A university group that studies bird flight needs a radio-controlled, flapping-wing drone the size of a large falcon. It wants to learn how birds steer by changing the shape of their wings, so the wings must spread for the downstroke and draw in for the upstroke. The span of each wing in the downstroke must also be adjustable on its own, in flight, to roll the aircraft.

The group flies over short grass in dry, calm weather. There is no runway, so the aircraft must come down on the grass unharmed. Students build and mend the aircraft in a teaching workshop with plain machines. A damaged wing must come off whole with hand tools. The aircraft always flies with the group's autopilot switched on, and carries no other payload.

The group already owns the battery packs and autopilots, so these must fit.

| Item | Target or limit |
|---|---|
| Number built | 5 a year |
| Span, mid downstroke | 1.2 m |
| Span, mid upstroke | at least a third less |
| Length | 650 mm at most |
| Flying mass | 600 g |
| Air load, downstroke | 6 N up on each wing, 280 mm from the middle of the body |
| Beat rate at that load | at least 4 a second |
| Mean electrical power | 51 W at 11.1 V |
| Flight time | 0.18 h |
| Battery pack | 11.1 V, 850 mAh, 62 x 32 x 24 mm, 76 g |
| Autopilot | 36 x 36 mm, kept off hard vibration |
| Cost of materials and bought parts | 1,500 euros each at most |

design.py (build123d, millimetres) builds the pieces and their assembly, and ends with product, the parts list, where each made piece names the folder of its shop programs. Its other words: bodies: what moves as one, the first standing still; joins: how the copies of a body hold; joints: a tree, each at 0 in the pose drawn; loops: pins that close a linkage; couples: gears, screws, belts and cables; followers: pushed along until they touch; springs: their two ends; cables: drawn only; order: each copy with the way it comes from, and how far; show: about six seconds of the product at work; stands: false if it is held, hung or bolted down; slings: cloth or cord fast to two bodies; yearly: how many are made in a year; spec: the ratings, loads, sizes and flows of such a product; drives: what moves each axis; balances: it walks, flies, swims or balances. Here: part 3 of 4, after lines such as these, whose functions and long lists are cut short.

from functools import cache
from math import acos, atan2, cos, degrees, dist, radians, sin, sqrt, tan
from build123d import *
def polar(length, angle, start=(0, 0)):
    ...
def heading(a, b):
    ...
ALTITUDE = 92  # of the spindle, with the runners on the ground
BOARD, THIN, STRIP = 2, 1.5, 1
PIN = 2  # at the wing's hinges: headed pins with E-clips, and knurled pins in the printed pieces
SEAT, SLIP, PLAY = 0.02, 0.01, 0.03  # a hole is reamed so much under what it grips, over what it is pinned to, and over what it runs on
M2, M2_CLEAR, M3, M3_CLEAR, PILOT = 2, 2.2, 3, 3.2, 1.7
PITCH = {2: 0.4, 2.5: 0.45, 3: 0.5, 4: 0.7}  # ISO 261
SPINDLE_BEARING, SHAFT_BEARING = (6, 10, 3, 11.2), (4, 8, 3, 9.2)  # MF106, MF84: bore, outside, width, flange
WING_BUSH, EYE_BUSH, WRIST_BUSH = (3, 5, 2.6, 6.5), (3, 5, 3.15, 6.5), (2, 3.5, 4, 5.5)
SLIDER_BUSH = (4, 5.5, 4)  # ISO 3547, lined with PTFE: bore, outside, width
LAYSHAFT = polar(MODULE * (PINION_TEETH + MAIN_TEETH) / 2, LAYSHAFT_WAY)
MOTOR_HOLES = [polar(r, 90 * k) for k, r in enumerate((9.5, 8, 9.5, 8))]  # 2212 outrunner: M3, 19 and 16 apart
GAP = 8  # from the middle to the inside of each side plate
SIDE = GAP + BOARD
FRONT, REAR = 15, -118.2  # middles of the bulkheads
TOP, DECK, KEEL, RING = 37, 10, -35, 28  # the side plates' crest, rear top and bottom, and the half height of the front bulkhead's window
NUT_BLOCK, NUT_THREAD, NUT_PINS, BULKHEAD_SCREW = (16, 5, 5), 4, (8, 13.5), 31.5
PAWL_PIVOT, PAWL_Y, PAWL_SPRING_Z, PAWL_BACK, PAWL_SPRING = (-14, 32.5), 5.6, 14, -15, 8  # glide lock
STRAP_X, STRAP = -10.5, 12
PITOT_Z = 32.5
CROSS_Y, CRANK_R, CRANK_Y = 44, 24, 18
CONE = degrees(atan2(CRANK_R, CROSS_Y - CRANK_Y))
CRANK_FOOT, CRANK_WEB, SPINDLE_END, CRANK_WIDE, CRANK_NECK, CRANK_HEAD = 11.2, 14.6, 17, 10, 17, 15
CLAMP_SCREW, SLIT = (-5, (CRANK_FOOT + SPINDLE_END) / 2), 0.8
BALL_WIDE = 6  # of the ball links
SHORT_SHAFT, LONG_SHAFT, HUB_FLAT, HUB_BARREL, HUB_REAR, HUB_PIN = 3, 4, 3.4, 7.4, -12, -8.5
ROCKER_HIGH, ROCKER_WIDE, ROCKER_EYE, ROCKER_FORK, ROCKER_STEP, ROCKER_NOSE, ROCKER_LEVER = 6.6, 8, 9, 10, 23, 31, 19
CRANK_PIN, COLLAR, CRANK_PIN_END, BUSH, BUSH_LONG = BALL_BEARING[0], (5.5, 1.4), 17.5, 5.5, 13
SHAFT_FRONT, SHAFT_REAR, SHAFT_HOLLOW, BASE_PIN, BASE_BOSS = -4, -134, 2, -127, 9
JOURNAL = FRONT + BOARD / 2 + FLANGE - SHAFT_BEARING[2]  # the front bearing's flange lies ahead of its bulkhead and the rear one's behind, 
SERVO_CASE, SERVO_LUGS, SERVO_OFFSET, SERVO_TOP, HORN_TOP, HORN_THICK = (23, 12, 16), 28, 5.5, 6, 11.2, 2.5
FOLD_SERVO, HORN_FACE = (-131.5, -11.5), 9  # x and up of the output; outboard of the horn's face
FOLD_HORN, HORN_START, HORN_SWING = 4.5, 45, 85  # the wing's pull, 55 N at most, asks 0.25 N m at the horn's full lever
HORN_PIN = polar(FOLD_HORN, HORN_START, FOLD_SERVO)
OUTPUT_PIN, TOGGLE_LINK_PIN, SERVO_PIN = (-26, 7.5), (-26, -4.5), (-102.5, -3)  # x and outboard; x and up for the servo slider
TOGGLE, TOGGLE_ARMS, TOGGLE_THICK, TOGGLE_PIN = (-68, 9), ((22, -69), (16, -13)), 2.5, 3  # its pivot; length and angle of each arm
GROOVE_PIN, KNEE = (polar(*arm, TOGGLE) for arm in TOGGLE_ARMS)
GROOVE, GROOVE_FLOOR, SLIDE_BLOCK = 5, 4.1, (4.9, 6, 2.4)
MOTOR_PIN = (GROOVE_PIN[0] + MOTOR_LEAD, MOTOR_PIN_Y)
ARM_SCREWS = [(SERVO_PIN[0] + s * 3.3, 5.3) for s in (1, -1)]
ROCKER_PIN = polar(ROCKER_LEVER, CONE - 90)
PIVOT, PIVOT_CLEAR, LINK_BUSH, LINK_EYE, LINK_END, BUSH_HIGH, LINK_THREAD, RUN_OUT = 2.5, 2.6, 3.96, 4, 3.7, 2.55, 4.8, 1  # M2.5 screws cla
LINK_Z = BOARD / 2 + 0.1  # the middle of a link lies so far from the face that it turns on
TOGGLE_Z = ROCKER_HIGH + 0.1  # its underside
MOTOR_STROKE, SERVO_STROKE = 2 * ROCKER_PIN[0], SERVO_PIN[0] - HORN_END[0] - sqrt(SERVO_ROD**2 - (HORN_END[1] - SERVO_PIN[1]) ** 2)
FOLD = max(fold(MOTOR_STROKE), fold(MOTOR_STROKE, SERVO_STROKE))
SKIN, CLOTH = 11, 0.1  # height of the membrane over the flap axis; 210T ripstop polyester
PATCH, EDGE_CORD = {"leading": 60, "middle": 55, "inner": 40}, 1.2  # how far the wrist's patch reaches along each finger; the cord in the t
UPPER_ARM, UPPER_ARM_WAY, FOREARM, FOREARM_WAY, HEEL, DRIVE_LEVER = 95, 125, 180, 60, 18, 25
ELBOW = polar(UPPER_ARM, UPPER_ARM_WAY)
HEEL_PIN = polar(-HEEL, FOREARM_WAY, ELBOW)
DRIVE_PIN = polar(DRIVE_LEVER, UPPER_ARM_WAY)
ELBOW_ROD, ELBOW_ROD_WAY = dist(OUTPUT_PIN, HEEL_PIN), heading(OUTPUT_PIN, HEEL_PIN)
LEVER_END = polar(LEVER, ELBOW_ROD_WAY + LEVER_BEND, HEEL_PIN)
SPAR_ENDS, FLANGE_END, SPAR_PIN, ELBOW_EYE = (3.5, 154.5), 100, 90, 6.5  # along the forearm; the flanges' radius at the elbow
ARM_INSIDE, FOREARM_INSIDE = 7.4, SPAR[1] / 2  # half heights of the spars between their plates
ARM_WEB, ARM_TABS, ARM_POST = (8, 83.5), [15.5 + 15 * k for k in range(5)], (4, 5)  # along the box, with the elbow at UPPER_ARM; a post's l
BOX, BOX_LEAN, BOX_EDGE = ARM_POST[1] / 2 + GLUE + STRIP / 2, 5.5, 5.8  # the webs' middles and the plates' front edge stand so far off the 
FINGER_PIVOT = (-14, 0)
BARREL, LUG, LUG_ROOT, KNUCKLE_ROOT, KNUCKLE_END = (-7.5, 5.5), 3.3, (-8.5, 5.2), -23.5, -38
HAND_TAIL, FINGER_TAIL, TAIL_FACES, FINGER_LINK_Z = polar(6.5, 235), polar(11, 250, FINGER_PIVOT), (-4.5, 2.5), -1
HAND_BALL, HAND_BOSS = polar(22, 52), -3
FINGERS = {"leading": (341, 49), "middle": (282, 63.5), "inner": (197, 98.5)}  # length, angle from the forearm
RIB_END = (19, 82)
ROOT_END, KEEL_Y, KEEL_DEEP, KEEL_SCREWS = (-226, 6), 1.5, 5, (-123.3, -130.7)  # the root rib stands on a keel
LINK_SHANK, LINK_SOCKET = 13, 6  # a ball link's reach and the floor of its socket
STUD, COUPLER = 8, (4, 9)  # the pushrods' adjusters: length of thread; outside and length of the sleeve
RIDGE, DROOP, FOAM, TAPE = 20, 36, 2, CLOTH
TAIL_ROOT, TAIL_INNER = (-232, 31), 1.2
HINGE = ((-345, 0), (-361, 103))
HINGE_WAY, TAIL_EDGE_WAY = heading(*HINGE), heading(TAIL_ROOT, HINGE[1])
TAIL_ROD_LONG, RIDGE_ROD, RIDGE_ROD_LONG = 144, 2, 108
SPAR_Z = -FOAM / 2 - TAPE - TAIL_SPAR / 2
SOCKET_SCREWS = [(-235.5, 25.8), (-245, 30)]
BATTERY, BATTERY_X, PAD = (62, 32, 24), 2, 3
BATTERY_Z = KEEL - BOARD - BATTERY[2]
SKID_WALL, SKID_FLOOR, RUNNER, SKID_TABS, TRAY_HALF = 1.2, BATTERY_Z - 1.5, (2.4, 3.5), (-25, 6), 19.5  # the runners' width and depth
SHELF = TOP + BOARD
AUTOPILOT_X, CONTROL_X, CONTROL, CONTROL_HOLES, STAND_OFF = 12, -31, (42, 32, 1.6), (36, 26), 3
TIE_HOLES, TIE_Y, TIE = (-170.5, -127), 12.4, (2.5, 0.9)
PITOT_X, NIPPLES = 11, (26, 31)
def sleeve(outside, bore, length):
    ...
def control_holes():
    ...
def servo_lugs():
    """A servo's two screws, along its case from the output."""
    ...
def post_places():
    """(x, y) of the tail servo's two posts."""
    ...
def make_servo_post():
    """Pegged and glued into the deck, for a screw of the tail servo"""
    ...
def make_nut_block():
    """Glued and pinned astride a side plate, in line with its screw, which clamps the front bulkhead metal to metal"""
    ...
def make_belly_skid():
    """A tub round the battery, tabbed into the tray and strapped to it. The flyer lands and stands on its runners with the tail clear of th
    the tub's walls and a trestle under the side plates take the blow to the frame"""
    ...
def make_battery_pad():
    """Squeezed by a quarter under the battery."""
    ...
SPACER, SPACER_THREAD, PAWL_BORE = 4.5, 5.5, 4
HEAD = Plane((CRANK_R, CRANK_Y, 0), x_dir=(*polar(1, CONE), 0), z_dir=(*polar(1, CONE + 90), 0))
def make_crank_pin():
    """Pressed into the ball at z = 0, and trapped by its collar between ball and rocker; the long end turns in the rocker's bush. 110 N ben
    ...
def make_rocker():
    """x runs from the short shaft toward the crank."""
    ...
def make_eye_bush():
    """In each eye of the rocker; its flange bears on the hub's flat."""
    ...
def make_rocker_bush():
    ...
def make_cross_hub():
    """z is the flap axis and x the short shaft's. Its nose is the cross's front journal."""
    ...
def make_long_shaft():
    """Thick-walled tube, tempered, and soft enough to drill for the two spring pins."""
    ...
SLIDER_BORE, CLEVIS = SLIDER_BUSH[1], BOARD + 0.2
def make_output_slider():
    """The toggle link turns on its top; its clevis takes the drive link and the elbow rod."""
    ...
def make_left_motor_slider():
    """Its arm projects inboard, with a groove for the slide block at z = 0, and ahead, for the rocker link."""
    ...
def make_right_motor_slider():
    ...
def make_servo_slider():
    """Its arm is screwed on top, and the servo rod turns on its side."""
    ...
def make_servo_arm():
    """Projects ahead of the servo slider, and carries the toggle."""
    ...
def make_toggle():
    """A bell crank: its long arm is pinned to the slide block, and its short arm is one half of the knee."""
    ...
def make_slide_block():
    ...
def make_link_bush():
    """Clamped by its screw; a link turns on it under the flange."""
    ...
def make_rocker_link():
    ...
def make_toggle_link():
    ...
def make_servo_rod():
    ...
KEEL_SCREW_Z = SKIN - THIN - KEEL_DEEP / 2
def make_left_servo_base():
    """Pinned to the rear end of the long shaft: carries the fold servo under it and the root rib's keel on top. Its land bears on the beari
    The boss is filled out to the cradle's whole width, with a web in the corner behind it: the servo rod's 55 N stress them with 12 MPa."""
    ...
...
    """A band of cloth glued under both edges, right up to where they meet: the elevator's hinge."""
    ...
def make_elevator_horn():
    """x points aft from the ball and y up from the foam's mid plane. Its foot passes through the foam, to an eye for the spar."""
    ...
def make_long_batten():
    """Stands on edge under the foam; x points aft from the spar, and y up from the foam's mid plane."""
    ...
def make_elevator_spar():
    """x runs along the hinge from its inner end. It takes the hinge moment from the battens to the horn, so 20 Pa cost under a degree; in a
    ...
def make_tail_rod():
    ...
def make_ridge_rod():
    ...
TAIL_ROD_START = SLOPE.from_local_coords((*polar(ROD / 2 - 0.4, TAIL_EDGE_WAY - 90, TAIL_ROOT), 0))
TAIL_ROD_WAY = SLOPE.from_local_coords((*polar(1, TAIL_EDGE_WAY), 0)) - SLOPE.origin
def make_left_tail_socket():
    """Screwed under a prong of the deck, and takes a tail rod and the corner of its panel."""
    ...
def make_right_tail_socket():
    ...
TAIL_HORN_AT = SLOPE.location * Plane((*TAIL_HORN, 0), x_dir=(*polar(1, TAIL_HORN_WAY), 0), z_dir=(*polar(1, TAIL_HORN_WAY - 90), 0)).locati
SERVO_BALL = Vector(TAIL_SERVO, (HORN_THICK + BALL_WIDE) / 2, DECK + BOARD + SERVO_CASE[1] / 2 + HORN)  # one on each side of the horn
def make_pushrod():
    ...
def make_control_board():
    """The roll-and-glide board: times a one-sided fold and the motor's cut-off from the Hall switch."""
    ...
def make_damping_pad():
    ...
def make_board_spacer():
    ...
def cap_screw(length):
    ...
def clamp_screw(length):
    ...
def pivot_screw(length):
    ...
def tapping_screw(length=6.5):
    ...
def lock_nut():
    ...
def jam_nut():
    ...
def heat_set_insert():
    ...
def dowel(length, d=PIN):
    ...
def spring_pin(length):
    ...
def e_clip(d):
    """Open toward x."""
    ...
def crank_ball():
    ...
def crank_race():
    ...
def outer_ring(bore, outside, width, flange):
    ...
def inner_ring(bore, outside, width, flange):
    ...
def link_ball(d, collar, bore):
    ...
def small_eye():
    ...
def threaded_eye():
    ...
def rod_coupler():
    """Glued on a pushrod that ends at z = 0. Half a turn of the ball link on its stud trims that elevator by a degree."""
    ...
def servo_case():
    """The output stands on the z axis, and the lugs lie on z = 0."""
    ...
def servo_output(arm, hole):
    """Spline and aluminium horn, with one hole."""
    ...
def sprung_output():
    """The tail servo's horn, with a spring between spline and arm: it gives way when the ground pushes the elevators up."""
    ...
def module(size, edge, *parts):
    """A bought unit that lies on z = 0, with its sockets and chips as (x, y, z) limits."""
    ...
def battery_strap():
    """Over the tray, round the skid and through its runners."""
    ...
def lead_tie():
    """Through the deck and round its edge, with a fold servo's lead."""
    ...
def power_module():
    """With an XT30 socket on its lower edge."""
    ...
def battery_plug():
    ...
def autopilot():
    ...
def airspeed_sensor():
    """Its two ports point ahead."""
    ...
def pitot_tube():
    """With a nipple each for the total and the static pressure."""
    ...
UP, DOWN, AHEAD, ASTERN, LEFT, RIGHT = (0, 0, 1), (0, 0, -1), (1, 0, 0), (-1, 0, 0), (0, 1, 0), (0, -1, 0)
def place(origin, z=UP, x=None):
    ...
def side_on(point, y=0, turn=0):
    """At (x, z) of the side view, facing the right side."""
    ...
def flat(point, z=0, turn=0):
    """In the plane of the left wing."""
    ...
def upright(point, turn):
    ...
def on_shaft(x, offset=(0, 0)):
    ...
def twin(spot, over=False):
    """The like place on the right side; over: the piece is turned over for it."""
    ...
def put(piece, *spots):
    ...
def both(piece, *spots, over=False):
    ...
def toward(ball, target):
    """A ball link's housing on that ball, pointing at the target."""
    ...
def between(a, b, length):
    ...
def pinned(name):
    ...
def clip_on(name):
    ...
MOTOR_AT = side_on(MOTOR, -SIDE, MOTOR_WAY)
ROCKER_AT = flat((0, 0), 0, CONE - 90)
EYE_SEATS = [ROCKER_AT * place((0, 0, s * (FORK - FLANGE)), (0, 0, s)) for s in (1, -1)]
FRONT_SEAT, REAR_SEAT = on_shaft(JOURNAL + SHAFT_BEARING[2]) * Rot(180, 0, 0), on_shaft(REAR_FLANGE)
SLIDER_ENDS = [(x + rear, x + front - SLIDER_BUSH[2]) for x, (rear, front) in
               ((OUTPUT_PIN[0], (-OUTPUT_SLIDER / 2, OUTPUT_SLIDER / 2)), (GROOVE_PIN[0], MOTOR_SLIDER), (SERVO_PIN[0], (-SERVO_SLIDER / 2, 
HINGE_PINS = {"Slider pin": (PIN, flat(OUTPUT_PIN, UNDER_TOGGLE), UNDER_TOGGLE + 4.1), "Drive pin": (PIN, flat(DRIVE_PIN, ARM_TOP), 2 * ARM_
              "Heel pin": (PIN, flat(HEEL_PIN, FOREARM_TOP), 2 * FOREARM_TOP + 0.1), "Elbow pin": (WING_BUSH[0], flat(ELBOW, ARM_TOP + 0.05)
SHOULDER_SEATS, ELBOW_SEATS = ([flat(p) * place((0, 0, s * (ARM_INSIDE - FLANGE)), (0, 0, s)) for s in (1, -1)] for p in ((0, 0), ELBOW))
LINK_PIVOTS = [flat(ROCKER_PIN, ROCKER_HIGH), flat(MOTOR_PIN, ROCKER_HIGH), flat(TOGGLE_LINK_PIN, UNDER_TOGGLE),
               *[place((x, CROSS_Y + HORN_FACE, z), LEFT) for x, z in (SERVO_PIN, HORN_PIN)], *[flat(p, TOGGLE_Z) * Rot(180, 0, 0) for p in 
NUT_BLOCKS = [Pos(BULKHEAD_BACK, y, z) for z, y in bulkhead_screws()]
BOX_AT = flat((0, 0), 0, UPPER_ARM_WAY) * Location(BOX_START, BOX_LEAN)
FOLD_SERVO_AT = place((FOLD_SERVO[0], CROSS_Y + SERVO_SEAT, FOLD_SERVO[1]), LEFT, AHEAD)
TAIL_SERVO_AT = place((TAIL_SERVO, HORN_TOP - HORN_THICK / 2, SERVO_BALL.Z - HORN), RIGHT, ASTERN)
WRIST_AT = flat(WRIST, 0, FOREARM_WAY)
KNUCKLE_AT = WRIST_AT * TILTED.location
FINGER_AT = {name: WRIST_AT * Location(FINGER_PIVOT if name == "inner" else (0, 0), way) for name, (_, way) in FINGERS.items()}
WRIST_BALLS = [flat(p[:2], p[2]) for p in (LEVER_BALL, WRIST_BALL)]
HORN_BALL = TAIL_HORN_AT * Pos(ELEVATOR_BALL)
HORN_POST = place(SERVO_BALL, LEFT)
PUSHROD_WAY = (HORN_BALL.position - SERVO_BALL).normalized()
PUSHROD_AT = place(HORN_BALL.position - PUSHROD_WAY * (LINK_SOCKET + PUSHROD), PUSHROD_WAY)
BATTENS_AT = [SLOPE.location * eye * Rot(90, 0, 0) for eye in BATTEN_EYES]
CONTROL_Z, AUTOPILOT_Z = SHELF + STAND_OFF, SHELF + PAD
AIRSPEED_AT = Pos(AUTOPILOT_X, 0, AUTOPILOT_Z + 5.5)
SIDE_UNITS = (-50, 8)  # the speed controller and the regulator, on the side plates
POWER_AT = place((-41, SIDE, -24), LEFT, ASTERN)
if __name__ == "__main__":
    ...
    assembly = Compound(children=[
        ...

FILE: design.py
        *put(clamp_screw(CRANK_WIDE), *[place((CLAMP_SCREW[0], s * CLAMP_SCREW[1], s * CRANK_WIDE / 2), (0, 0, s)) for s in (1, -1)]),  # Crank screw
        *both(crank_race(), HEAD.location),  # Crank race
        *both(crank_ball(), HEAD.location),  # Crank ball
        *both(make_crank_pin(), HEAD.location),  # Crank pin
        *both(make_rocker(), ROCKER_AT),  # Rocker
        *both(make_rocker_bush(), ROCKER_AT * place((ROCKER_NOSE - BUSH_LONG, 0, 0), AHEAD)),  # Rocker bush
        *both(make_eye_bush(), *EYE_SEATS),  # Eye bush
        *both(make_cross_hub(), place((0, CROSS_Y, 0), AHEAD, UP)),  # Cross hub
        *both(make_long_shaft(), place((0, CROSS_Y, 0), AHEAD, UP)),  # Long shaft
        *both(spring_pin(8), place((HUB_PIN, CROSS_Y - 4, 0), LEFT)),  # Hub pin
        *both(dowel(2 * SKIN, SHORT_SHAFT), flat((0, 0), -SKIN)),  # Short shaft
        *both(outer_ring(*SHAFT_BEARING), FRONT_SEAT),  # Front bearing outer
        *both(inner_ring(*SHAFT_BEARING), FRONT_SEAT),  # Front bearing inner
        *both(outer_ring(*SHAFT_BEARING), REAR_SEAT),  # Rear bearing outer
        *both(inner_ring(*SHAFT_BEARING), REAR_SEAT),  # Rear bearing inner
        *both(sleeve(5, 2.2, 0.3), on_shaft(JOURNAL + SHAFT_BEARING[2])),  # Journal washer
        *both(cap_screw(5), on_shaft(JOURNAL + SHAFT_BEARING[2] + 0.3)),  # Journal screw
        *both(make_output_slider(), on_shaft(OUTPUT_PIN[0]), over=True),  # Output slider
        *put(make_left_motor_slider(), on_shaft(GROOVE_PIN[0])),  # Left motor slider
        *put(make_right_motor_slider(), twin(on_shaft(GROOVE_PIN[0]))),  # Right motor slider
        *both(make_servo_slider(), on_shaft(SERVO_PIN[0]), over=True),  # Servo slider
        *both(sleeve(SLIDER_BORE, LONG_SHAFT + PLAY, SLIDER_BUSH[2]), *[on_shaft(x) for ends in SLIDER_ENDS for x in ends]),  # Slider bush
        *both(make_servo_arm(), flat((0, 0), TOGGLE_Z - LINK_Z), over=True),  # Servo arm
        *both(pivot_screw(6), *[flat(p, TOGGLE_Z - 0.1) for p in ARM_SCREWS]),  # Arm screw
        *both(make_toggle(), flat((0, 0), TOGGLE_Z + TOGGLE_THICK / 2), over=True),  # Toggle
        *both(dowel(5, TOGGLE_PIN), flat(GROOVE_PIN, TOGGLE_Z + TOGGLE_THICK - 5)),  # Toggle pin

        *both(make_slide_block(), flat(GROOVE_PIN, GROOVE_FLOOR + 0.05)),  # Slide block
        *both(make_toggle_link(), flat(KNEE, TOGGLE_Z - LINK_Z, heading(KNEE, TOGGLE_LINK_PIN))),  # Toggle link
        *both(make_rocker_link(), flat(ROCKER_PIN, ROCKER_HIGH + LINK_Z, heading(ROCKER_PIN, MOTOR_PIN))),  # Rocker link
        *both(make_servo_rod(), side_on(SERVO_PIN, CROSS_Y + HORN_FACE + LINK_Z, heading(SERVO_PIN, HORN_PIN))),  # Servo rod
        *both(make_link_bush(), *LINK_PIVOTS),  # Link bush
        *both(pivot_screw(6), *[at * Pos(0, 0, BUSH_HIGH) for at in LINK_PIVOTS[:4]]),  # Link screw
        *both(pivot_screw(5), *[at * Pos(0, 0, BUSH_HIGH) for at in LINK_PIVOTS[4:]]),  # Short link screw
        *put(make_left_servo_base(), flat((0, 0))),  # Left servo base
        *put(make_right_servo_base(), twin(flat((0, 0)))),  # Right servo base
        *both(spring_pin(8), place((BASE_PIN, CROSS_Y - 4, 0), LEFT)),  # Base pin
        *both(servo_case(), FOLD_SERVO_AT),  # Fold servo
        *both(servo_output(FOLD_HORN, PIVOT), FOLD_SERVO_AT * Rot(0, 0, -HORN_START)),  # Fold servo horn
        *both(tapping_screw(), *[FOLD_SERVO_AT * Pos(x, 0, 2) for x in servo_lugs()]),  # Fold servo screw
        *both(make_root_rib(), flat((0, 0), SKIN - THIN / 2), over=True),  # Root rib
        *both(make_rib_keel(), upright((0, KEEL_Y + THIN / 2), 0), over=True),  # Rib keel
        *both(tapping_screw(), *[place((x, CROSS_Y + KEEL_Y + THIN, KEEL_SCREW_Z), LEFT) for x in KEEL_SCREWS]),  # Keel screw
        *both(make_upper_arm_plate(), *[flat((0, 0), s * (ARM_INSIDE + BOARD / 2), UPPER_ARM_WAY) for s in (1, -1)], over=True),  # Upper arm plate
        *both(make_upper_arm_web(), *[BOX_AT * Rot(90, 0, 0) * Pos(0, 0, s * BOX) for s in (1, -1)]),  # Upper arm web
        *both(make_upper_arm_post(), *[BOX_AT * Pos(x + s * ARM_POST[0] / 2, 0, 0) for x, s in zip(ARM_WEB, (1, -1))]),  # Upper arm post
        *both(make_wing_bush(), *SHOULDER_SEATS, *ELBOW_SEATS),  # Wing bush
        *put(make_left_arm_support(), flat((0, 0))),  # Left arm support
        *put(make_right_arm_support(), twin(flat((0, 0)))),  # Right arm support
        *both(make_elbow_rib(), flat(ELBOW, ARM_INSIDE + BOARD + THIN / 2, heading(ELBOW, RIB_END)), over=True),  # Elbow rib
        *both(make_drive_link(), flat(OUTPUT_PIN, LINK_Z, heading(OUTPUT_PIN, DRIVE_PIN))),  # Drive link
        *both(make_elbow_rod(), flat(OUTPUT_PIN, -LINK_Z, ELBOW_ROD_WAY), over=True),  # Elbow rod
        *pinned("Slider pin"),  # Slider pin
        *pinned("Drive pin"),  # Drive pin
        *pinned("Heel pin"),  # Heel pin
        *pinned("Elbow pin"),  # Elbow pin
        *both(e_clip(PIN), *map(clip_on, ("Slider pin", "Drive pin", "Heel pin"))),  # Pin clip
        *both(e_clip(WING_BUSH[0]), clip_on("Elbow pin")),  # Elbow clip
        *both(make_long_spacer(), flat(DRIVE_PIN, -ARM_INSIDE)),  # Long spacer
        *both(make_middle_spacer(), *[flat(p, z) * Rot(180, 0, 0) for p, z in ((DRIVE_PIN, ARM_INSIDE), (HEEL_PIN, FOREARM_INSIDE))]),  # Middle spacer
        *both(make_short_spacer(), flat(HEEL_PIN, -FOREARM_INSIDE)),  # Short spacer
        *both(make_elbow_spool(), flat(ELBOW)),  # Elbow spool
        *both(make_forearm_flange(), *[flat(ELBOW, s * (FOREARM_INSIDE + THIN / 2), FOREARM_WAY) for s in (1, -1)]),  # Forearm flange
        *both(make_forearm_spar(), flat(ELBOW, 0, FOREARM_WAY)),  # Forearm spar
        *both(spring_pin(12), flat(polar(SPAR_PIN, FOREARM_WAY, ELBOW), -6)),  # Spar pin
        *put(make_left_forearm_support(), flat((0, 0))),  # Left forearm support
        *put(make_right_forearm_support(), twin(flat((0, 0)))),  # Right forearm support
        *put(make_left_knuckle(), WRIST_AT),  # Left knuckle
        *put(make_right_knuckle(), twin(WRIST_AT)),  # Right knuckle
        *put(make_left_hand_hub(), WRIST_AT),  # Left hand hub
        *put(make_right_hand_hub(), twin(WRIST_AT)),  # Right hand hub
        *put(make_left_finger_heel(), WRIST_AT),  # Left finger heel
        *put(make_right_finger_heel(), twin(WRIST_AT)),  # Right finger heel
        *both(make_wrist_bush(), KNUCKLE_AT * place((0, 0, BARREL[1]), DOWN), KNUCKLE_AT * Pos(0, 0, BARREL[0])),  # Wrist bush
        *both(dowel(20), *[KNUCKLE_AT * Pos(*p, KNUCKLE[0]) for p in ((0, 0), FINGER_PIVOT)]),  # Wrist pin
        *both(dowel(6), *[KNUCKLE_AT * Pos(*p, FINGER_LINK_Z - 3) for p in (HAND_TAIL, FINGER_TAIL)]),  # Finger link pin
        *both(make_finger_link(), KNUCKLE_AT * Location((*HAND_TAIL, FINGER_LINK_Z), (0, 0, heading(HAND_TAIL, FINGER_TAIL)))),  # Finger link
        *both(make_leading_finger(), FINGER_AT["leading"] * Rot(90, 0, 0), over=True),  # Leading finger
        *both(make_middle_finger(), FINGER_AT["middle"] * Rot(90, 0, 0), over=True),  # Middle finger
        *both(make_inner_finger(), FINGER_AT["inner"] * Rot(90, 0, 0), over=True),  # Inner finger
        *both(make_hand_edge(), FINGER_AT["leading"] * Pos(0, 0, SKIN - STRIP / 2), over=True),  # Hand edge
        *both(make_finger_tip(), *[FINGER_AT[name] * Pos(FINGERS[name][0], 0, SKIN) for name in ("middle", "inner")]),  # Finger tip
        *both(heat_set_insert(), flat(WRIST_BALL[:2], HAND_BOSS) * Rot(180, 0, 0)),  # Hand insert
        *both(link_ball(4.8, 3, 2.1), *WRIST_BALLS),  # Wrist ball
        *both(small_eye(), *[toward(a, b.position) for a, b in (WRIST_BALLS, WRIST_BALLS[::-1])]),  # Wrist eye
        *both(make_wrist_rod(), between(*WRIST_BALLS, WRIST_ROD)),  # Wrist rod
        *both(cap_screw(12), WRIST_BALLS[0] * place((0, 0, -BALL_WIDE / 2), DOWN)),  # Lever screw
        *both(cap_screw(10), WRIST_BALLS[1] * place((0, 0, -BALL_WIDE / 2), DOWN)),  # Hand screw
        *both(lock_nut(), flat(LEVER_END, BOARD / 2 - LINK_Z)),  # Lever nut
        *both(make_arm_membrane(), flat((0, 0), SKIN + CLOTH / 2), over=True),  # Arm membrane
        *both(make_hand_membrane(), flat((0, 0), SKIN + 1.5 * CLOTH), over=True),  # Hand membrane
        *both(make_wrist_patch(), flat((0, 0), SKIN + CLOTH / 2), over=True),  # Wrist patch
        *put(make_left_tail_socket(), Pos()),  # Left tail socket
        *put(make_right_tail_socket(), Pos()),  # Right tail socket
        *both(tapping_screw(), *[Pos(*p, DECK + BOARD) for p in SOCKET_SCREWS]),  # Socket screw
        *both(make_tail_rod(), place(TAIL_ROD_START, TAIL_ROD_WAY)),  # Tail rod
        *put(make_ridge_rod(), place((TAIL_ROOT[0] - 1, 0, RIDGE - (FOAM / 2 + RIDGE_ROD / 2 - 0.2) / cos(radians(DROOP))), ASTERN)),  # Ridge rod
        *both(make_tail_panel(), SLOPE.location, over=True),  # Tail panel
        *put(make_left_elevator(), SLOPE.location),  # Left elevator
        *put(make_right_elevator(), twin(SLOPE.location)),  # Right elevator
        *both(make_hinge_tape(), SLOPE.offset(-(FOAM + TAPE) / 2).location, over=True),  # Hinge tape
        *both(make_elevator_spar(), SLOPE.location * Location((*SPAR_START, SPAR_Z), (0, 0, HINGE_WAY)), over=True),  # Elevator spar
        *both(make_long_batten(), *BATTENS_AT, over=True),  # Long batten
        *both(make_elevator_horn(), TAIL_HORN_AT, over=True),  # Elevator horn
        *put(servo_case(), TAIL_SERVO_AT),  # Tail servo
        *put(sprung_output(), TAIL_SERVO_AT * Rot(0, 0, -90)),  # Tail servo horn
        *put(tapping_screw(), *[TAIL_SERVO_AT * Pos(x, 0, 2) for x in servo_lugs()]),  # Tail servo screw
        *put(make_servo_post(), *[Pos(*p, DECK + BOARD) for p in post_places()]),  # Servo post
        *put(make_nut_block(), *NUT_BLOCKS),  # Nut block
        *put(spring_pin(NUT_BLOCK[1]), *[at * place((-back, -NUT_BLOCK[1] / 2, 0), LEFT) for at in NUT_BLOCKS for back in NUT_PINS]),  # Block pin
        *put(clamp_screw(6), *[at * place((BOARD, 0, 0), AHEAD) for at in NUT_BLOCKS]),  # Bulkhead screw
        *both(link_ball(4.8, 3, 2.1), HORN_POST),  # Servo ball
        *both(threaded_eye(), toward(HORN_POST, HORN_BALL.position)),  # Servo eye
        *both(rod_coupler(), PUSHROD_AT),  # Rod coupler
        *both(jam_nut(), place(SERVO_BALL + PUSHROD_WAY * LINK_SHANK, PUSHROD_WAY)),  # Coupler nut
        *both(make_pushrod(), PUSHROD_AT),  # Pushrod
        *both(link_ball(4.8, 3, 2.1), HORN_BALL),  # Pushrod ball
        *both(small_eye(), toward(HORN_BALL, SERVO_BALL)),  # Pushrod eye
        *put(cap_screw(20), twin(HORN_POST * Pos(0, 0, BALL_WIDE / 2))),  # Pushrod screw
        *put(lock_nut(), HORN_POST * Pos(0, 0, BALL_WIDE / 2)),  # Pushrod nut
        *both(cap_screw(12), HORN_BALL * place((0, 0, -BALL_WIDE / 2), DOWN)),  # Horn screw
        *both(lock_nut(), HORN_BALL * Pos(0, 0, BALL_WIDE / 2 + BOARD)),  # Horn nut
        *put(make_control_board(), Pos(CONTROL_X, 0, CONTROL_Z)),  # Control board
        *put(make_board_spacer(), *[Pos(*p, SHELF) for p in control_holes()]),  # Board spacer
        *put(cap_screw(10), *[Pos(*p, CONTROL_Z + CONTROL[2]) for p in control_holes()]),  # Board screw
        *put(lock_nut(), *[place((*p, TOP), DOWN, LEFT) for p in control_holes()]),  # Board nut
        *put(make_damping_pad(), Pos(AUTOPILOT_X, 0, SHELF + PAD / 2)),  # Damping pad
        *put(autopilot(), Pos(AUTOPILOT_X, 0, AUTOPILOT_Z)),  # Autopilot
        *put(module((24, 12, 4), 1), place((CONTROL_X - 6, 0, TOP), DOWN, AHEAD)),  # Receiver
        *put(module((28, 14, 5), 1.5), side_on(SIDE_UNITS, -SIDE)),  # Speed controller
        *put(module((22, 12, 5), 1.5), place((SIDE_UNITS[0], SIDE, SIDE_UNITS[1]), LEFT, AHEAD)),  # Servo regulator
        *put(power_module(), POWER_AT),  # Power module
        *put(battery_plug(), POWER_AT * Pos(0, -19, 0)),  # Battery plug
        *put(airspeed_sensor(), AIRSPEED_AT),  # Airspeed sensor
        *put(pitot_tube(), place((PITOT_X, 0, PITOT_Z), AHEAD, UP)),  # Pitot tube
        *put(module(BATTERY, 3), Pos(BATTERY_X, 0, BATTERY_Z)),  # Battery
        *put(make_belly_skid(), Pos()),  # Belly skid
        *put(make_battery_pad(), Pos(BATTERY_X, 0, SKID_FLOOR + FOAM / 2)),  # Battery pad
        *put(battery_strap(), Pos(STRAP_X, 0, 0)),  # Battery strap
        *put(lead_tie(), *[Location((x, 0, 0), (0, 0, turn)) for x in TIE_HOLES for turn in (0, 180)]),  # Lead tie
    ])


# ---------------------------------------------------------------- the product
CARBON = ("phenolic laminate", "#17181b plastic")
ALLOY = ("aluminium 7075-T6", "black anodised")
BRIGHT = ("aluminium 6061-T6", "aluminium")
NYLON = ("PA12", "#1f2023 plastic")
MADE = {
    CARBON: "Right plate, Left plate, Nose hoop, Deck, Shelf, Battery tray, Root rib, Rib keel, Upper arm plate, Upper arm web, Upper arm post, Elbow rib, Drive link, "
            "Forearm flange, Forearm spar, Finger link, Leading finger, Middle finger, Inner finger, Hand edge, Ridge rod, Long batten, Elevator horn",
    ALLOY: "Main gear, Crank, Rocker, Cross hub, Output slider, Left motor slider, Right motor slider, Servo slider, Servo arm, Toggle, Toggle link, Nut block, "
           "Front bulkhead, Rear bulkhead, Rocker link, Servo rod, Elbow rod",
    ("aluminium 6061-T6", "black anodised"): "Wrist rod, Tail rod, Pushrod, Elevator spar",
    BRIGHT: "Frame spacer, Pawl post, Pawl collar, Long spacer, Middle spacer, Short spacer, Elbow spool, Board spacer",
    NYLON: "Sensor block, Left servo base, Right servo base, Left knuckle, Right knuckle, Left hand hub, Right hand hub, Left finger heel, Right finger heel, "
           "Left tail socket, Right tail socket, Left arm support, Right arm support, Left forearm support, Right forearm support, Finger tip, Servo post, Belly skid",
    ("hardened shaft steel", "steel"): "Layshaft",
    ("alloy steel 42CrMo4", "steel"): "Spindle, Long shaft",
    ("alloy steel 42CrMo4", "blackened steel"): "Second pinion, Crank pin",
    ("stainless steel 304", "stainless steel"): "Pawl",
    ("spring steel", "steel"): "Pawl spring",
    ("brass C360", "brass"): "Motor pinion",
    ("phosphor bronze", "bronze"): "Rocker bush, Eye bush, Link bush, Wing bush, Wrist bush, Slide block",
    ("acetal (POM)", "black plastic"): "First wheel",
    ("fabric", "#e6e4ea fabric"): "Arm membrane, Hand membrane",
    ("fabric", "#8d8c94 fabric"): "Wrist patch",
    ("fabric", "#26262a fabric"): "Hinge tape",
    ("foam", "#ecebee foam"): "Tail panel, Left elevator, Right elevator",  # polystyrene sheet of 35 kg a cubic metre
    ("foam", "dark grey foam"): "Damping pad, Battery pad",
    ("FR4", "green"): "Control board",
}
STANDARD = {  # screws that go into metal are set with thread locker
    "ISO4762 M2x5": "Journal screw", "ISO4762 M2x6": "Frame screw", "ISO4762 M2x10": "Hand screw, Board screw", "ISO4762 M2x12": "Lever screw, Horn screw",
    "ISO4762 M2x20": "Pushrod screw", "ISO4762 M2.5x6": "Bulkhead screw", "ISO4762 M2.5x10": "Crank screw",
    "ISO7380 M2.5x5": "Short link screw", "ISO7380 M2.5x6": "Link screw, Arm screw", "ISO7380 M3x5": "Motor screw", "ISO4026 M3x3": "Pinion screw, Gear screw",
    "TAPPING 2.2x6.5": "Fold servo screw, Tail servo screw, Socket screw, Keel screw",
    "ISO10511 M2": "Lever nut, Horn nut, Board nut, Pushrod nut", "ISO4032 M2": "Coupler nut", "ISO7089 M2": "Journal washer",
    "INSERT M2x4": "Hand insert", "MAGNET 3x2": "Magnet", "DIN6799 1.5": "Pin clip", "DIN6799 2.3": "Elbow clip",
}
HARD_PINS = {"Toggle pin": (3, 5), "Short shaft": (3, 22)}
KNURLED_PINS = {"Finger link pin": (2, 6), "Wrist pin": (2, 20)}
SPRING_PINS = {"Hub pin": 8, "Base pin": 8, "Spar pin": 12, "Block pin": NUT_BLOCK[1]}


def thread(d, start, end, male=False):
    return {"male": male, "d": d, "pitch": PITCH[d], "from": start, "to": end}


def unit(name, material, finish, grams, *threads):
    return {"bought": name, "material": material, "finish": finish, "grams": grams, **({"threads": list(threads)} if threads else {})}


pieces = {name: {"folder": name.lower().replace(" ", "_"), "material": material, "finish": finish} for (material, finish), names in MADE.items() for name in names.split(", ")}
pieces |= {name: {"bought": standard} for standard, names in STANDARD.items() for name in names.split(", ")}
for name, kind, grams in (("Spindle", "MF106ZZ 6x10x3", 0.8), ("Layshaft", "MF84ZZ 4x8x3", 0.6), ("Front", "MF84ZZ 4x8x3", 0.6), ("Rear", "MF84ZZ 4x8x3", 0.6)):
    for ring, share in (("outer", 0.65), ("inner", 0.35)):
        pieces[f"{name} bearing {ring}"] = unit(f"flanged ball bearing {kind}", "bearing steel 100Cr6", "steel", round(grams * share, 2))
for pins, kind, steel in ((HARD_PINS, "hardened dowel pin ISO 8734", "bearing steel 100Cr6"), (KNURLED_PINS, "hinge pin, knurled at one end,", "stainless steel 304")):
    pieces |= {name: unit(f"{kind} {d}x{length}", steel, "steel", round(0.0061 * d * d * length, 2)) for name, (d, length) in pins.items()}
pieces |= {name: unit(f"coiled spring pin ISO 8750 {PIN}x{length}", "spring steel", "blackened steel", round(0.016 * length, 2)) for name, length in SPRING_PINS.items()}
pieces |= {name: unit(f"hardened hinge pin with head and groove {d}x{grip:.1f}", "steel C45", "steel", round(0.0061 * d * d * (grip + 3), 2)) for name, (d, _, grip) in HINGE_PINS.items()}
MOTOR_NAME, SERVO_NAME = "brushless outrunner motor 2212, 980 rpm/V, 11.1 V 15 A", "digital micro servo 6 V 1.2 A, 0.42 N m"
for name, kind, grams, threads in (("Fold servo", SERVO_NAME, 1, [thread(PIVOT, [FOLD_HORN, 0, HORN_TOP], [FOLD_HORN, 0, HORN_TOP - HORN_THICK])]),
                                   ("Tail servo", f"{SERVO_NAME}, with sprung horn (servo saver) that gives way at 0.2 N m", 3, [])):
    pieces[name] = unit(kind, "PA6-GF30", "#4a1c24 plastic", 14)
    pieces[f"{name} horn"] = unit(kind, "aluminium 6061-T6", "#7a1e22 paint", grams, *threads)
for name, shank, threads in (("Wrist", "3 mm rod", []), ("Pushrod", "3 mm rod", []), ("Servo", "M2 stud", [thread(M2, [LINK_SHANK, 0, 0], [LINK_SOCKET, 0, 0])])):
    pieces[f"{name} ball"] = unit(f"ball link M2, 4.8 ball, for {shank}", "brass C360", "brass", 0.35)
    pieces[f"{name} eye"] = unit(f"ball link M2, 4.8 ball, for {shank}", "PA6", "black plastic", 0.2, *threads)
pieces |= {
    "Motor stator": unit(MOTOR_NAME, "aluminium 6061-T6", "black paint", 30, *[thread(M3, [*p, 0], [*p, 5]) for p in MOTOR_HOLES]),
    "Motor rotor": unit(MOTOR_NAME, "steel C45", "#77767f paint", 24),
    "Crank ball": unit("spherical plain bearing GE4C 4x12x5, PTFE-lined", "bearing steel 100Cr6", "steel", 1),
    "Crank race": unit("spherical plain bearing GE4C 4x12x5, PTFE-lined", "bearing steel 100Cr6", "steel", 2),
    "Slider bush": unit("wrapped plain bush ISO 3547 4x5.5x4, PTFE-lined", "steel DC01", "steel", 0.33),
    "Rod coupler": unit("threaded coupler M2 for 3 mm rod", "brass C360", "brass", 0.6, thread(M2, [0, 0, -1 - STUD], [0, 0, -1], True)),
    "Hall switch": unit("unipolar Hall switch, TO-92S, 3 to 24 V", "PBT-GF30", "black plastic", 0.1),
    "Autopilot": unit("autopilot 36 x 36 with inertial unit and memory card, 5 V 1 W", "ABS", "#202226 plastic", 11),
    "Receiver": unit("radio receiver 2.4 GHz with chip antenna, 5 V 0.2 W", "ABS", "black plastic", 2),
    "Speed controller": unit("brushless speed controller 3S 30 A with current limit, low-voltage and over-temperature protection", "PVC", "black plastic", 7),
    "Servo regulator": unit("switching regulator 6 V 5 A", "PVC", "black plastic", 4),
    "Power module": unit("power module 3S 30 A with current sensor, 5 V output and XT30 socket", "PVC", "black plastic", 6),
    "Battery plug": unit("XT30 plug 15 A, 30 A peak", "PA6", "#d8a820 plastic", 1),
    "Airspeed sensor": unit("differential pressure sensor 5 V", "PBT-GF30", "black plastic", 3),
    "Pitot tube": unit("pitot-static tube 4 mm", "aluminium 6061-T6", "black paint", 1.6),
    "Battery": unit("lithium-polymer battery 3S 11.1 V 850 mAh 30C, with balance lead", "PVC", "#232228 plastic", 76),
    "Lead tie": unit("cable tie 2.5 mm", "PA6", "black plastic", 0.1),
    "Battery strap": unit("hook-and-loop strap 12 mm", "fabric", "black fabric", 1.5),
}
for name in ("Frame spacer", "Pawl post"):
    pieces[name]["threads"] = [thread(M2, [0, 0, 0], [0, 0, SPACER_THREAD]), thread(M2, [0, 0, 2 * GAP], [0, 0, 2 * GAP - SPACER_THREAD])]


def spot(at):
    """A place or a point, in the product's frame."""
    x, y, z = at.position if isinstance(at, Location) else at
    return [x, y, z + ALTITUDE]


def numbered(name, *numbers):
    return [f"{name}-{k}" for k in numbers]


def step(*copies, way=None, travel=30):
    return {"put": list(copies), **({"from": list(way), "travel": travel} if way else {})}


def group(name, *steps):
    return {"group": name, "steps": list(steps)}


def bearing(name, k):
    return [f"{name} bearing outer-{k}", f"{name} bearing inner-{k}"]


ACROSS, ELEVATOR_SERVO = list(RIGHT), (-13, 38)
BLOCK_PLATES = dict(enumerate(("Left plate-1", "Left plate-1", "Right plate-1", "Right plate-1"), 1))
bodies = {
    "frame": ["Right plate-1"],
    "main gear": ["Main gear-1", "Spindle-1", "Gear screw-1", "Magnet-1", *[c for name in ("Spindle bearing inner", "Crank", "Crank screw", "Crank race") for c in numbered(name, 1, 2)]],
    "layshaft": ["Second pinion-1", "First wheel-1", "Layshaft-1", *numbered("Layshaft bearing inner", 1, 2)],
    "rotor": ["Motor rotor-1", "Motor pinion-1", "Pinion screw-1"],
    "pawl": ["Pawl-1"],
    "tail servo horn": ["Tail servo horn-1", "Pushrod screw-1", "Pushrod nut-1", *numbered("Servo ball", 1, 2)],
}
joints = [
    {"name": "main gear", "type": "hinge", "on": "frame", "moves": "main gear", "at": spot((0, 0, 0)), "axis": ACROSS},
    {"name": "layshaft", "type": "hinge", "on": "frame", "moves": "layshaft", "at": spot(side_on(LAYSHAFT)), "axis": ACROSS},
    {"name": "rotor", "type": "hinge", "on": "frame", "moves": "rotor", "at": spot(MOTOR_AT), "axis": ACROSS},
    {"name": "pawl", "type": "hinge", "on": "frame", "moves": "pawl", "at": spot(side_on(PAWL_PIVOT, PAWL_Y)), "axis": ACROSS, "range": [-8, 1]},
    {"name": "elevator servo", "type": "hinge", "on": "frame", "moves": "tail servo horn", "at": spot(TAIL_SERVO_AT * Pos(0, 0, SERVO_TOP)), "axis": list(LEFT), "range": list(ELEVATOR_SERVO)},
]
joins = [
    *[[f"{plate_name}-1", f"{side} plate-1", "glue"] for plate_name in ("Rear bulkhead", "Deck", "Shelf", "Battery tray") for side in ("Left", "Right")],
    *[[f"Nut block-{k}", host, "glue"] for k, host in BLOCK_PLATES.items()],
    *[[pin, copy, "press"] for k, host in BLOCK_PLATES.items() for pin in numbered("Block pin", 2 * k - 1, 2 * k) for copy in (f"Nut block-{k}", host)],
    *[[copy, "Deck-1", "glue"] for copy in numbered("Servo post", 1, 2)],
    *[[f"{name}-1", f"{host}-1", "glue"] for name, host in (
        ("Nose hoop", "Front bulkhead"), ("Pitot tube", "Front bulkhead"), ("Sensor block", "Left plate"), ("Hall switch", "Sensor block"), ("Magnet", "Main gear"),
        ("Layshaft", "Second pinion"))],
    *[[f"{name}-1", f"{host}-1", "glue"] for name, host in (  # double-sided tape, which peels off to change a unit
        ("Damping pad", "Shelf"), ("Autopilot", "Damping pad"), ("Receiver", "Shelf"), ("Speed controller", "Right plate"), ("Servo regulator", "Left plate"),
        ("Power module", "Left plate"), ("Airspeed sensor", "Autopilot"), ("Battery pad", "Belly skid"))],
    ["First wheel-1", "Second pinion-1", "press"], *[[copy, "Spindle-1", "clamp"] for copy in numbered("Crank", 1, 2)],
    ["Battery plug-1", "Power module-1", "press"],  # its sprung contacts hold it, and a hand pulls it
    ["Battery strap-1", "Belly skid-1", "tie"], ["Battery strap-1", "Battery tray-1", "tie"],  # closed by hook and loop
    *[[copy, "Deck-1", "tie"] for copy in numbered("Lead tie", 1, 2, 3, 4)],
]
loops, slings, cords = [], [], []
followers = [{"joint": "pawl", "between": ["Pawl-1", "Main gear-1"], "toward": 1}]
springs = [{"copy": "Pawl spring-1", "from": ["frame", spot((PAWL_BACK - PAWL_SPRING, PAWL_Y, PAWL_SPRING_Z))], "to": ["pawl", spot((PAWL_BACK, PAWL_Y, PAWL_SPRING_Z))]}]
# The motor gives 9.7 mN m an ampere: 8 A lasting and 15 A peak, through 27.3 to 1 at 90%
drives = [
    {"joint": "main gear", "by": ["Motor stator-1", "Motor rotor-1"], "rated": 1.9, "peak": 3.6, "speed": 2380},
    {"joint": "elevator servo", "by": ["Tail servo-1", "Tail servo horn-1"], "rated": 0.2, "peak": 0.2, "speed": 600},  # its sprung horn gives way there
]
crosses, wings, tails = [], [], []

def add_side(k, side):
    """The bodies, joints, joins and steps of one wing and one half of the tail."""
    sign = 1 if side == "left" else -1
    one = lambda name: f"{name}-{k}"
    own = lambda name: f"{side.title()} {name}-1"
    nth = lambda name, n, count=2: f"{name}-{(k - 1) * count + n}"
    two = lambda name: [nth(name, 1), nth(name, 2)]
    pivot = lambda n: [nth("Link bush", n, 7), nth("Link screw", n, 4) if n < 5 else nth("Short link screw", n - 4, 3)]
    bush = lambda n: nth("Wing bush", n, 4)
    clip = lambda n: nth("Pin clip", n, 3)
    lining = lambda n: [nth("Slider bush", 2 * n - 1, 6), nth("Slider bush", 2 * n, 6)]
    way = lambda v: [Vector(v).X, sign * Vector(v).Y, Vector(v).Z]
    point = lambda at: way(spot(at))
    axis = lambda v: [sign * c for c in way(v)]
    body = lambda name: name if name in bodies else f"{side} {name}"
    along = lambda turn: way((*polar(1, turn), 0))
    tilted, out, hinge_way = Plane(KNUCKLE_AT).z_dir, way(LEFT), SLOPE.from_local_coords((*polar(1, HINGE_WAY), 0)) - SLOPE.origin

    def joint(name, kind, on, moves, at, direction, span=None, **more):
        joints.append({"name": f"{side} {name}", "type": kind, "on": body(on), "moves": body(moves), "at": point(at), "axis": way(direction) if kind == "slide" else axis(direction),
                       **({"range": span} if span else {}), **more})

    def loop(a, b, at, direction, **more):
        loops.append({"between": [body(a), body(b)], "at": point(at), "axis": way(direction), **more})

    bodies.update({f"{side} {name}": copies for name, copies in {
        "crank pin": [one("Crank pin"), one("Crank ball")],
        "cross": [*map(one, ("Cross hub", "Long shaft", "Hub pin", "Short shaft", "Front bearing inner", "Rear bearing inner", "Journal washer", "Journal screw", "Base pin",
                             "Fold servo", "Root rib", "Rib keel", "Arm membrane")), own("servo base"), *two("Fold servo screw"), *two("Keel screw")],
        "rocker": [one("Rocker"), one("Rocker bush"), *two("Eye bush"), *pivot(1)],
        "rocker link": [one("Rocker link")],
        "motor slider": [own("motor slider"), *lining(2), *pivot(2)],
        "servo slider": [one("Servo slider"), one("Servo arm"), *two("Arm screw"), *lining(3), *pivot(4)],
        "servo horn": [one("Fold servo horn"), *pivot(5)],
        "servo rod": [one("Servo rod")],
        "toggle": [one("Toggle"), one("Toggle pin"), *pivot(6), *pivot(7)],
        "slide block": [one("Slide block")],
        "toggle link": [one("Toggle link")],
        "output slider": [one("Output slider"), one("Slider pin"), clip(1), *lining(1), *pivot(3)],
        "drive link": [one("Drive link")],
        "upper arm": [*two("Upper arm plate"), *two("Upper arm web"), *two("Upper arm post"), *map(one, ("Elbow rib", "Drive pin", "Long spacer")), nth("Middle spacer", 1), own("arm support"),
                      clip(2), *map(bush, (1, 2, 3, 4))],
        "elbow rod": [one("Elbow rod"), one("Lever nut"), nth("Wrist ball", 1), one("Lever screw")],
        "forearm": [*two("Forearm flange"), *map(one, ("Forearm spar", "Spar pin", "Elbow spool", "Elbow pin", "Elbow clip", "Heel pin", "Short spacer")), nth("Middle spacer", 2), clip(3),
                    own("forearm support")],
        "knuckle": [own("knuckle"), *two("Wrist pin"), one("Hand membrane"), one("Wrist patch")],  # the cloth fans out from here
        "hand": [own("hand hub"), *map(one, ("Leading finger", "Middle finger", "Hand edge", "Hand insert")), nth("Finger tip", 1),
                 nth("Finger link pin", 1), nth("Wrist ball", 2), one("Hand screw"), *two("Wrist bush")],
        "inner finger": [own("finger heel"), one("Inner finger"), nth("Finger tip", 2), nth("Finger link pin", 2)],
        "finger link": [one("Finger link")],
        "wrist rod": [one("Wrist rod"), *two("Wrist eye")],
        "elevator": [own("elevator"), *map(one, ("Elevator horn", "Elevator spar", "Horn screw", "Horn nut", "Pushrod ball")), *two("Long batten")],
        "pushrod": [*map(one, ("Pushrod", "Pushrod eye", "Rod coupler", "Coupler nut", "Servo eye"))],
    }.items()})

    crank_pin = HEAD.z_dir
    joint("flap", "hinge", "frame", "cross", flat((0, 0)), AHEAD, [-CONE - 0.5, CONE + 0.5])
    joint("rocker", "hinge", "cross", "rocker", flat((0, 0)), DOWN, [-0.5, 2 * CONE + 0.5])
    joint("crank ball", "ball", "main gear", "crank pin", HEAD.origin, crank_pin, [-10, 10])
    for inside in (1, BUSH_LONG - 1):  # the pin bears at both ends of the bush
        loop("crank pin", "rocker", ROCKER_AT * Pos(ROCKER_NOSE - inside, 0, 0), crank_pin)
    joint("rocker link", "hinge", "rocker", "rocker link", flat(ROCKER_PIN, ROCKER_HIGH + LINK_Z), UP)
    joint("motor slider", "slide", "cross", "motor slider", on_shaft(GROOVE_PIN[0]), ASTERN, [0, MOTOR_STROKE])
    loop("rocker link", "motor slider", flat(MOTOR_PIN, ROCKER_HIGH + LINK_Z), UP)
    joint("fold servo", "hinge", "cross", "servo horn", FOLD_SERVO_AT * Pos(0, 0, SERVO_TOP), RIGHT, [0, HORN_SWING])
    joint("servo rod", "hinge", "servo horn", "servo rod", LINK_PIVOTS[4] * Pos(0, 0, LINK_Z), RIGHT)
    joint("servo slider", "slide", "cross", "servo slider", on_shaft(SERVO_PIN[0]), ASTERN, [0, SERVO_STROKE])
    loop("servo rod", "servo slider", LINK_PIVOTS[3] * Pos(0, 0, LINK_Z), LEFT)
    joint("toggle", "hinge", "servo slider", "toggle", flat(TOGGLE, TOGGLE_Z - LINK_Z), DOWN)
    joint("slide block", "slide", "motor slider", "slide block", flat(GROOVE_PIN, TOGGLE_Z - LINK_Z), LEFT, [-1.6, 7.8])
    loop("slide block", "toggle", flat(GROOVE_PIN, TOGGLE_Z - LINK_Z), UP)
    joint("toggle link", "hinge", "toggle", "toggle link", flat(KNEE, TOGGLE_Z - LINK_Z), UP)
    joint("fold", "slide", "cross", "output slider", on_shaft(OUTPUT_PIN[0]), ASTERN, [-0.15, FOLD])
    loop("toggle link", "output slider", flat(TOGGLE_LINK_PIN, TOGGLE_Z - LINK_Z), UP)
    joint("drive link", "hinge", "output slider", "drive link", flat(OUTPUT_PIN, LINK_Z), UP)
    joint("shoulder", "hinge", "cross", "upper arm", flat((0, 0)), UP, [-0.2, 28.8])
    loop("drive link", "upper arm", flat(DRIVE_PIN, LINK_Z), UP)
    joint("elbow rod", "hinge", "output slider", "elbow rod", flat(OUTPUT_PIN, -LINK_Z), UP)
    joint("elbow", "hinge", "upper arm", "forearm", flat(ELBOW), DOWN, [-0.4, 58.6])
    loop("elbow rod", "forearm", flat(HEEL_PIN, -LINK_Z), UP)
    joint("hand twist", "hinge", "forearm", "knuckle", WRIST_AT * Pos(KNUCKLE_END, 0, 0), (*polar(1, FOREARM_WAY), 0), [-8, 8],
          flexes=one("Forearm spar"))
    joint("wrist", "hinge", "knuckle", "hand", KNUCKLE_AT, tilted, [-0.5, 69.7])
    joint("wrist rod", "ball", "elbow rod", "wrist rod", WRIST_BALLS[0], UP, {"tilt": [-15, 15], "lean": [-15, 15], "turn": [-70, 70]})
    loop("wrist rod", "hand", WRIST_BALLS[1], UP, type="ball")
    joint("inner finger", "hinge", "knuckle", "inner finger", KNUCKLE_AT * Pos(*FINGER_PIVOT, 0), tilted, [-0.3, 39.5])
    joint("finger link", "hinge", "hand", "finger link", KNUCKLE_AT * Pos(*HAND_TAIL, FINGER_LINK_Z), tilted)
    loop("finger link", "inner finger", KNUCKLE_AT * Pos(*FINGER_TAIL, FINGER_LINK_Z), tilted)
    joint("elevator", "hinge", "frame", "elevator", SLOPE.from_local_coords((*polar(dist(*HINGE) / 2, HINGE_WAY, HINGE[0]), -(FOAM + TAPE) / 2)), hinge_way,
          [-18, 42], flexes=one("Hinge tape"))  # further down, the two elevators would meet
    joint("pushrod", "ball", "tail servo horn", "pushrod", SERVO_BALL, LEFT, {"tilt": [-15, 15], "lean": [-15, 15], "turn": [-60, 60]})
    loop("pushrod", "elevator", HORN_BALL, UP, type="ball")

    drives.append({"joint": f"{side} fold servo", "by": [one("Fold servo"), one("Fold servo horn")], "rated": 0.2, "peak": 0.42, "speed": 750})
    slings.extend([[one("Arm membrane"), body("cross"), body("inner finger")], *[[one(cloth), body("hand"), body("inner finger")] for cloth in ("Hand membrane", "Wrist patch")]])
    # A cord is glued into the trailing edge, against flutter and tears; it runs from the middle finger's tip over the inner one's to the root rib
    for arc, ends in ((HAND_TRAILING, ("hand", "inner finger")), (ARM_TRAILING, ("inner finger", "cross"))):
        edge = flat((0, 0), SKIN) * SagittaArc(*arc).edge()
        cords.append({"d": EDGE_CORD, "finish": "#4a4a52 fabric", "through": [[body(name), point(edge @ t), way(edge % t)] for t, name in enumerate(ends)]})

    # The outer rings are pressed in; the inner rings are a push fit, size on size
    side_plate_copy = f"{side.title()} plate-1"
    for name, housing, shaft in (("Spindle", side_plate_copy, "Spindle-1"), ("Layshaft", side_plate_copy, "Layshaft-1"),
                                 ("Front", "Front bulkhead-1", one("Cross hub")), ("Rear", "Rear bulkhead-1", one("Long shaft"))):
        joins.extend([ring, host, "press"] for ring, host in zip(bearing(name, k), (housing, shaft)))
    for n, slider in enumerate((one("Output slider"), own("motor slider"), one("Servo slider")), 1):
        joins.extend([copy, slider, "press"] for copy in lining(n))
    for n in (1, 2):
        joins.extend([a, b, "press"] for a, b in (
            (bush(n), nth("Upper arm plate", n)), (bush(n + 2), nth("Upper arm plate", n)), (nth("Eye bush", n), one("Rocker")), (nth("Wrist bush", n), own("hand hub")),
            (nth("Wrist pin", n), own("knuckle")), (one("Spar pin"), nth("Forearm flange", n))))
        joins.extend([a, b, "glue"] for a, b in (
            *[(copy, nth("Upper arm plate", n)) for copy in two("Upper arm web") + two("Upper arm post")], *[(copy, nth("Upper arm web", n)) for copy in two("Upper arm post")],
            (one("Forearm spar"), nth("Forearm flange", n)), (one("Elbow spool"), nth("Forearm flange", n)),
            (nth("Wrist eye", n), one("Wrist rod")), (nth("Long batten", n), own("elevator")), (nth("Long batten", n), one("Elevator spar"))))
    joins.extend([a, b, "press"] for a, b in (
        (one("Crank race"), one("Crank")), (one("Crank pin"), one("Crank ball")), (one("Rocker bush"), one("Rocker")), (one("Hub pin"), one("Cross hub")), (one("Hub pin"), one("Long shaft")),
        (one("Short shaft"), one("Cross hub")), (one("Short shaft"), one("Root rib")), (one("Toggle pin"), one("Toggle")),
        (one("Base pin"), own("servo base")), (one("Base pin"), one("Long shaft")),
        (one("Hand insert"), own("hand hub")), (nth("Finger link pin", 1), own("hand hub")), (nth("Finger link pin", 2), own("finger heel"))))
    joins.extend([a, b, "glue"] for a, b in (
        (nth("Middle spacer", 1), nth("Upper arm plate", 1)), (one("Long spacer"), nth("Upper arm plate", 2)),
        (nth("Middle spacer", 2), nth("Forearm flange", 1)), (one("Short spacer"), nth("Forearm flange", 2)), (one("Pushrod eye"), one("Pushrod")), (one("Rod coupler"), one("Pushrod")),
        (one("Root rib"), one("Rib keel")), (own("arm support"), nth("Upper arm plate", 1)), (own("arm support"), nth("Upper arm web", 1)), (one("Elbow rib"), nth("Upper arm plate", 1)),
        (own("forearm support"), nth("Forearm flange", 1)), (own("forearm support"), one("Forearm spar")), (one("Forearm spar"), own("knuckle")),
        (one("Leading finger"), own("hand hub")), (one("Middle finger"), own("hand hub")),
        (one("Hand edge"), one("Leading finger")), (one("Hand edge"), own("hand hub")), (nth("Finger tip", 1), one("Middle finger")), (one("Inner finger"), own("finger heel")),
        (nth("Finger tip", 2), one("Inner finger")), (one("Arm membrane"), one("Root rib")), (one("Arm membrane"), one("Inner finger")), (one("Hand membrane"), one("Inner finger")),
        (one("Hand membrane"), one("Hand edge")), (one("Hand membrane"), one("Middle finger")), (one("Wrist patch"), one("Hand membrane")),
        (one("Tail rod"), own("tail socket")), (one("Tail panel"), own("tail socket")), (one("Tail panel"), one("Tail rod")), (one("Tail panel"), "Ridge rod-1"),
        (one("Hinge tape"), one("Tail panel")), (one("Hinge tape"), own("elevator")), (one("Elevator horn"), own("elevator")),
        (one("Elevator spar"), one("Elevator horn")), (one("Elevator spar"), one("Hinge tape")), (one("Elevator spar"), own("elevator"))))

    # The crank and its rocker; then the cross with its sliders goes through the rear bulkhead, and is swung into the rocker's fork
    swung_in = {"turn": {"at": point((REAR, CROSS_Y, 0)), "axis": axis(UP), "angle": 8}, "path": [[30 * c for c in along(8)], [40 * c for c in out]]}
    crosses.extend([
        group(f"{side} crank", step(one("Crank")), step(one("Crank race"), one("Crank ball"), way=way(crank_pin)), step(one("Crank pin"), way=way(crank_pin))),
        step(f"@{side} crank", way=out, travel=12), step(one("Crank screw"), way=UP if side == "left" else DOWN, travel=16),
        group(f"{side} rocker", step(one("Rocker")), step(one("Rocker bush"), way=way(-crank_pin)),
              *[{"put": [nth("Eye bush", n)], "path": [[0, 0, s * EYE_BUSH[2]], way(crank_pin * 15)]} for n, s in ((1, -1), (2, 1))]),
        step(f"@{side} rocker", way=way(crank_pin), travel=16),
        *[group(f"{side} slider {n}", step(slider), step(lining(n)[0], way=ASTERN), step(lining(n)[1], way=AHEAD))
          for n, slider in enumerate((one("Output slider"), own("motor slider"), one("Servo slider")), 1)],
        group(f"{side} cross", step(one("Long shaft")), *[step(f"@{side} slider {n}", way=ASTERN, travel=130) for n in (1, 2, 3)],
              step(one("Cross hub"), way=AHEAD), step(one("Hub pin"), way=out)),
        step(f"@{side} cross") | swung_in, step(*bearing("Rear", k), way=ASTERN),
        step(one("Rocker link"), way=UP), step(pivot(1)[0], pivot(2)[0], way=UP), step(pivot(1)[1], pivot(2)[1], way=UP),
        group(f"{side} toggle", step(one("Toggle")), step(one("Toggle pin"), way=DOWN), step(one("Servo arm"), one("Toggle link"), way=DOWN),
              step(pivot(6)[0], pivot(7)[0], way=DOWN), step(pivot(6)[1], pivot(7)[1], way=DOWN)),
        step(one("Slide block"), way=UP), step(f"@{side} toggle", way=UP), step(*two("Arm screw"), pivot(3)[0], way=UP), step(pivot(3)[1], way=UP),
    ])
    # The wing's skeleton is built aside, and goes on with the short shaft
    behind, wrist_axis = along(UPPER_ARM_WAY + 90), way(tilted)
    wings.extend([
        step(one("Journal washer"), way=AHEAD), step(one("Journal screw"), way=AHEAD),
        step(own("servo base"), way=ASTERN, travel=20), step(one("Base pin"), way=out),
        step(one("Fold servo"), one("Fold servo horn"), way=out), step(*two("Fold servo screw"), way=out),
        step(one("Servo rod"), way=out), step(pivot(4)[0], pivot(5)[0], way=out), step(pivot(4)[1], pivot(5)[1], way=out),
        *[group(f"{side} arm plate {n}", step(nth("Upper arm plate", n)), step(bush(n), bush(n + 2), copy, way=inward))
          for n, copy, inward in ((1, nth("Middle spacer", 1), DOWN), (2, one("Long spacer"), UP))],
        group(f"{side} hand", step(own("hand hub")), step(nth("Wrist bush", 1), way=wrist_axis), step(nth("Wrist bush", 2), way=way(-tilted)),
              step(one("Hand insert"), way=DOWN), step(one("Leading finger"), one("Middle finger"), way=UP),
              step(one("Hand edge"), way=UP), step(nth("Finger tip", 1), way=DOWN),
              step(one("Finger link"), way=way(-Plane(KNUCKLE_AT).y_dir)), step(nth("Finger link pin", 1), way=way(-tilted))),
        group(f"{side} inner finger", step(own("finger heel")), step(one("Inner finger"), way=UP), step(nth("Finger tip", 2), way=DOWN)),
        group(f"{side} top flange", step(nth("Forearm flange", 1)), step(nth("Middle spacer", 2), way=DOWN)),
        group(f"{side} forearm", step(nth("Forearm flange", 2)), step(one("Elbow spool"), one("Short spacer"), way=UP), step(one("Forearm spar"), way=UP),
              step(f"@{side} top flange", way=UP), step(one("Spar pin"), way=UP),
              step(one("Elbow rod"), way=along(FOREARM_WAY + 180)), step(one("Heel pin"), way=UP), step(clip(3), way=ASTERN, travel=6),
              step(own("knuckle"), way=along(FOREARM_WAY)),
              step(f"@{side} inner finger", way=way(Plane(KNUCKLE_AT).y_dir)), step(nth("Wrist pin", 2), way=wrist_axis),
              step(f"@{side} hand", way=along(FOREARM_WAY)), step(nth("Wrist pin", 1), way=wrist_axis), step(nth("Finger link pin", 2), way=way(-tilted)),
              step(own("forearm support"), way=UP),
              group(f"{side} wrist rod", step(one("Wrist rod")),
                    *[step(nth("Wrist eye", n), nth("Wrist ball", n), way=way((a.position - b.position).normalized())) for n, (a, b) in enumerate((WRIST_BALLS, WRIST_BALLS[::-1]), 1)]),
              step(f"@{side} wrist rod", way=DOWN), step(one("Lever screw"), one("Hand screw"), way=DOWN), step(one("Lever nut"), way=UP)),
        group(f"{side} wing", step(f"@{side} arm plate 2"), step(*two("Upper arm web"), way=UP), step(*two("Upper arm post"), way=UP), step(f"@{side} arm plate 1", way=UP),
              step(one("Drive link"), way=behind), step(one("Drive pin"), way=UP), step(clip(2), way=ASTERN, travel=6),
              step(own("arm support"), way=along(UPPER_ARM_WAY - 90)),
              step(f"@{side} forearm", way=along(UPPER_ARM_WAY), travel=100), step(one("Elbow pin"), way=UP), step(one("Elbow clip"), way=ASTERN, travel=8), step(one("Elbow rib"), way=UP)),
        step(f"@{side} wing", way=out), step(one("Short shaft"), one("Slider pin"), way=UP), step(clip(1), way=ASTERN, travel=6),
        group(f"{side} root rib", step(one("Root rib")), step(one("Rib keel"), way=DOWN)), step(f"@{side} root rib", way=UP), step(*two("Keel screw"), way=out),
        step(one("Arm membrane"), way=UP), step(one("Wrist patch"), way=UP), step(one("Hand membrane"), way=UP),
    ])
    above, horn_axis = way(SLOPE.z_dir), Plane(HORN_BALL).z_dir
    below = way(-SLOPE.z_dir)
    tails.extend([
        step(own("tail socket"), way=DOWN), step(*two("Socket screw"), way=UP),
        group(f"{side} tail", step(own("elevator")), step(one("Elevator horn"), way=above), step(one("Hinge tape"), way=below), step(*two("Long batten"), way=below),
              step(one("Elevator spar"), way=way(hinge_way), travel=110), step(one("Tail panel"), way=above), step(one("Tail rod"), way=way(SLOPE.y_dir))),
        step(f"@{side} tail", way=way(TAIL_ROD_WAY)),
        group(f"{side} pushrod", step(one("Pushrod")), step(one("Pushrod eye"), one("Pushrod ball"), way=way(PUSHROD_WAY)), step(one("Rod coupler"), way=way(-PUSHROD_WAY)),
              step(one("Coupler nut"), way=way(-PUSHROD_WAY)), step(one("Servo eye"), one("Servo ball"), way=way(-PUSHROD_WAY))),
        step(f"@{side} pushrod", way=UP), step(one("Horn screw"), way=way(-horn_axis), travel=15), step(one("Horn nut"), way=way(horn_axis)),
    ])


add_side(1, "left")
add_side(2, "right")
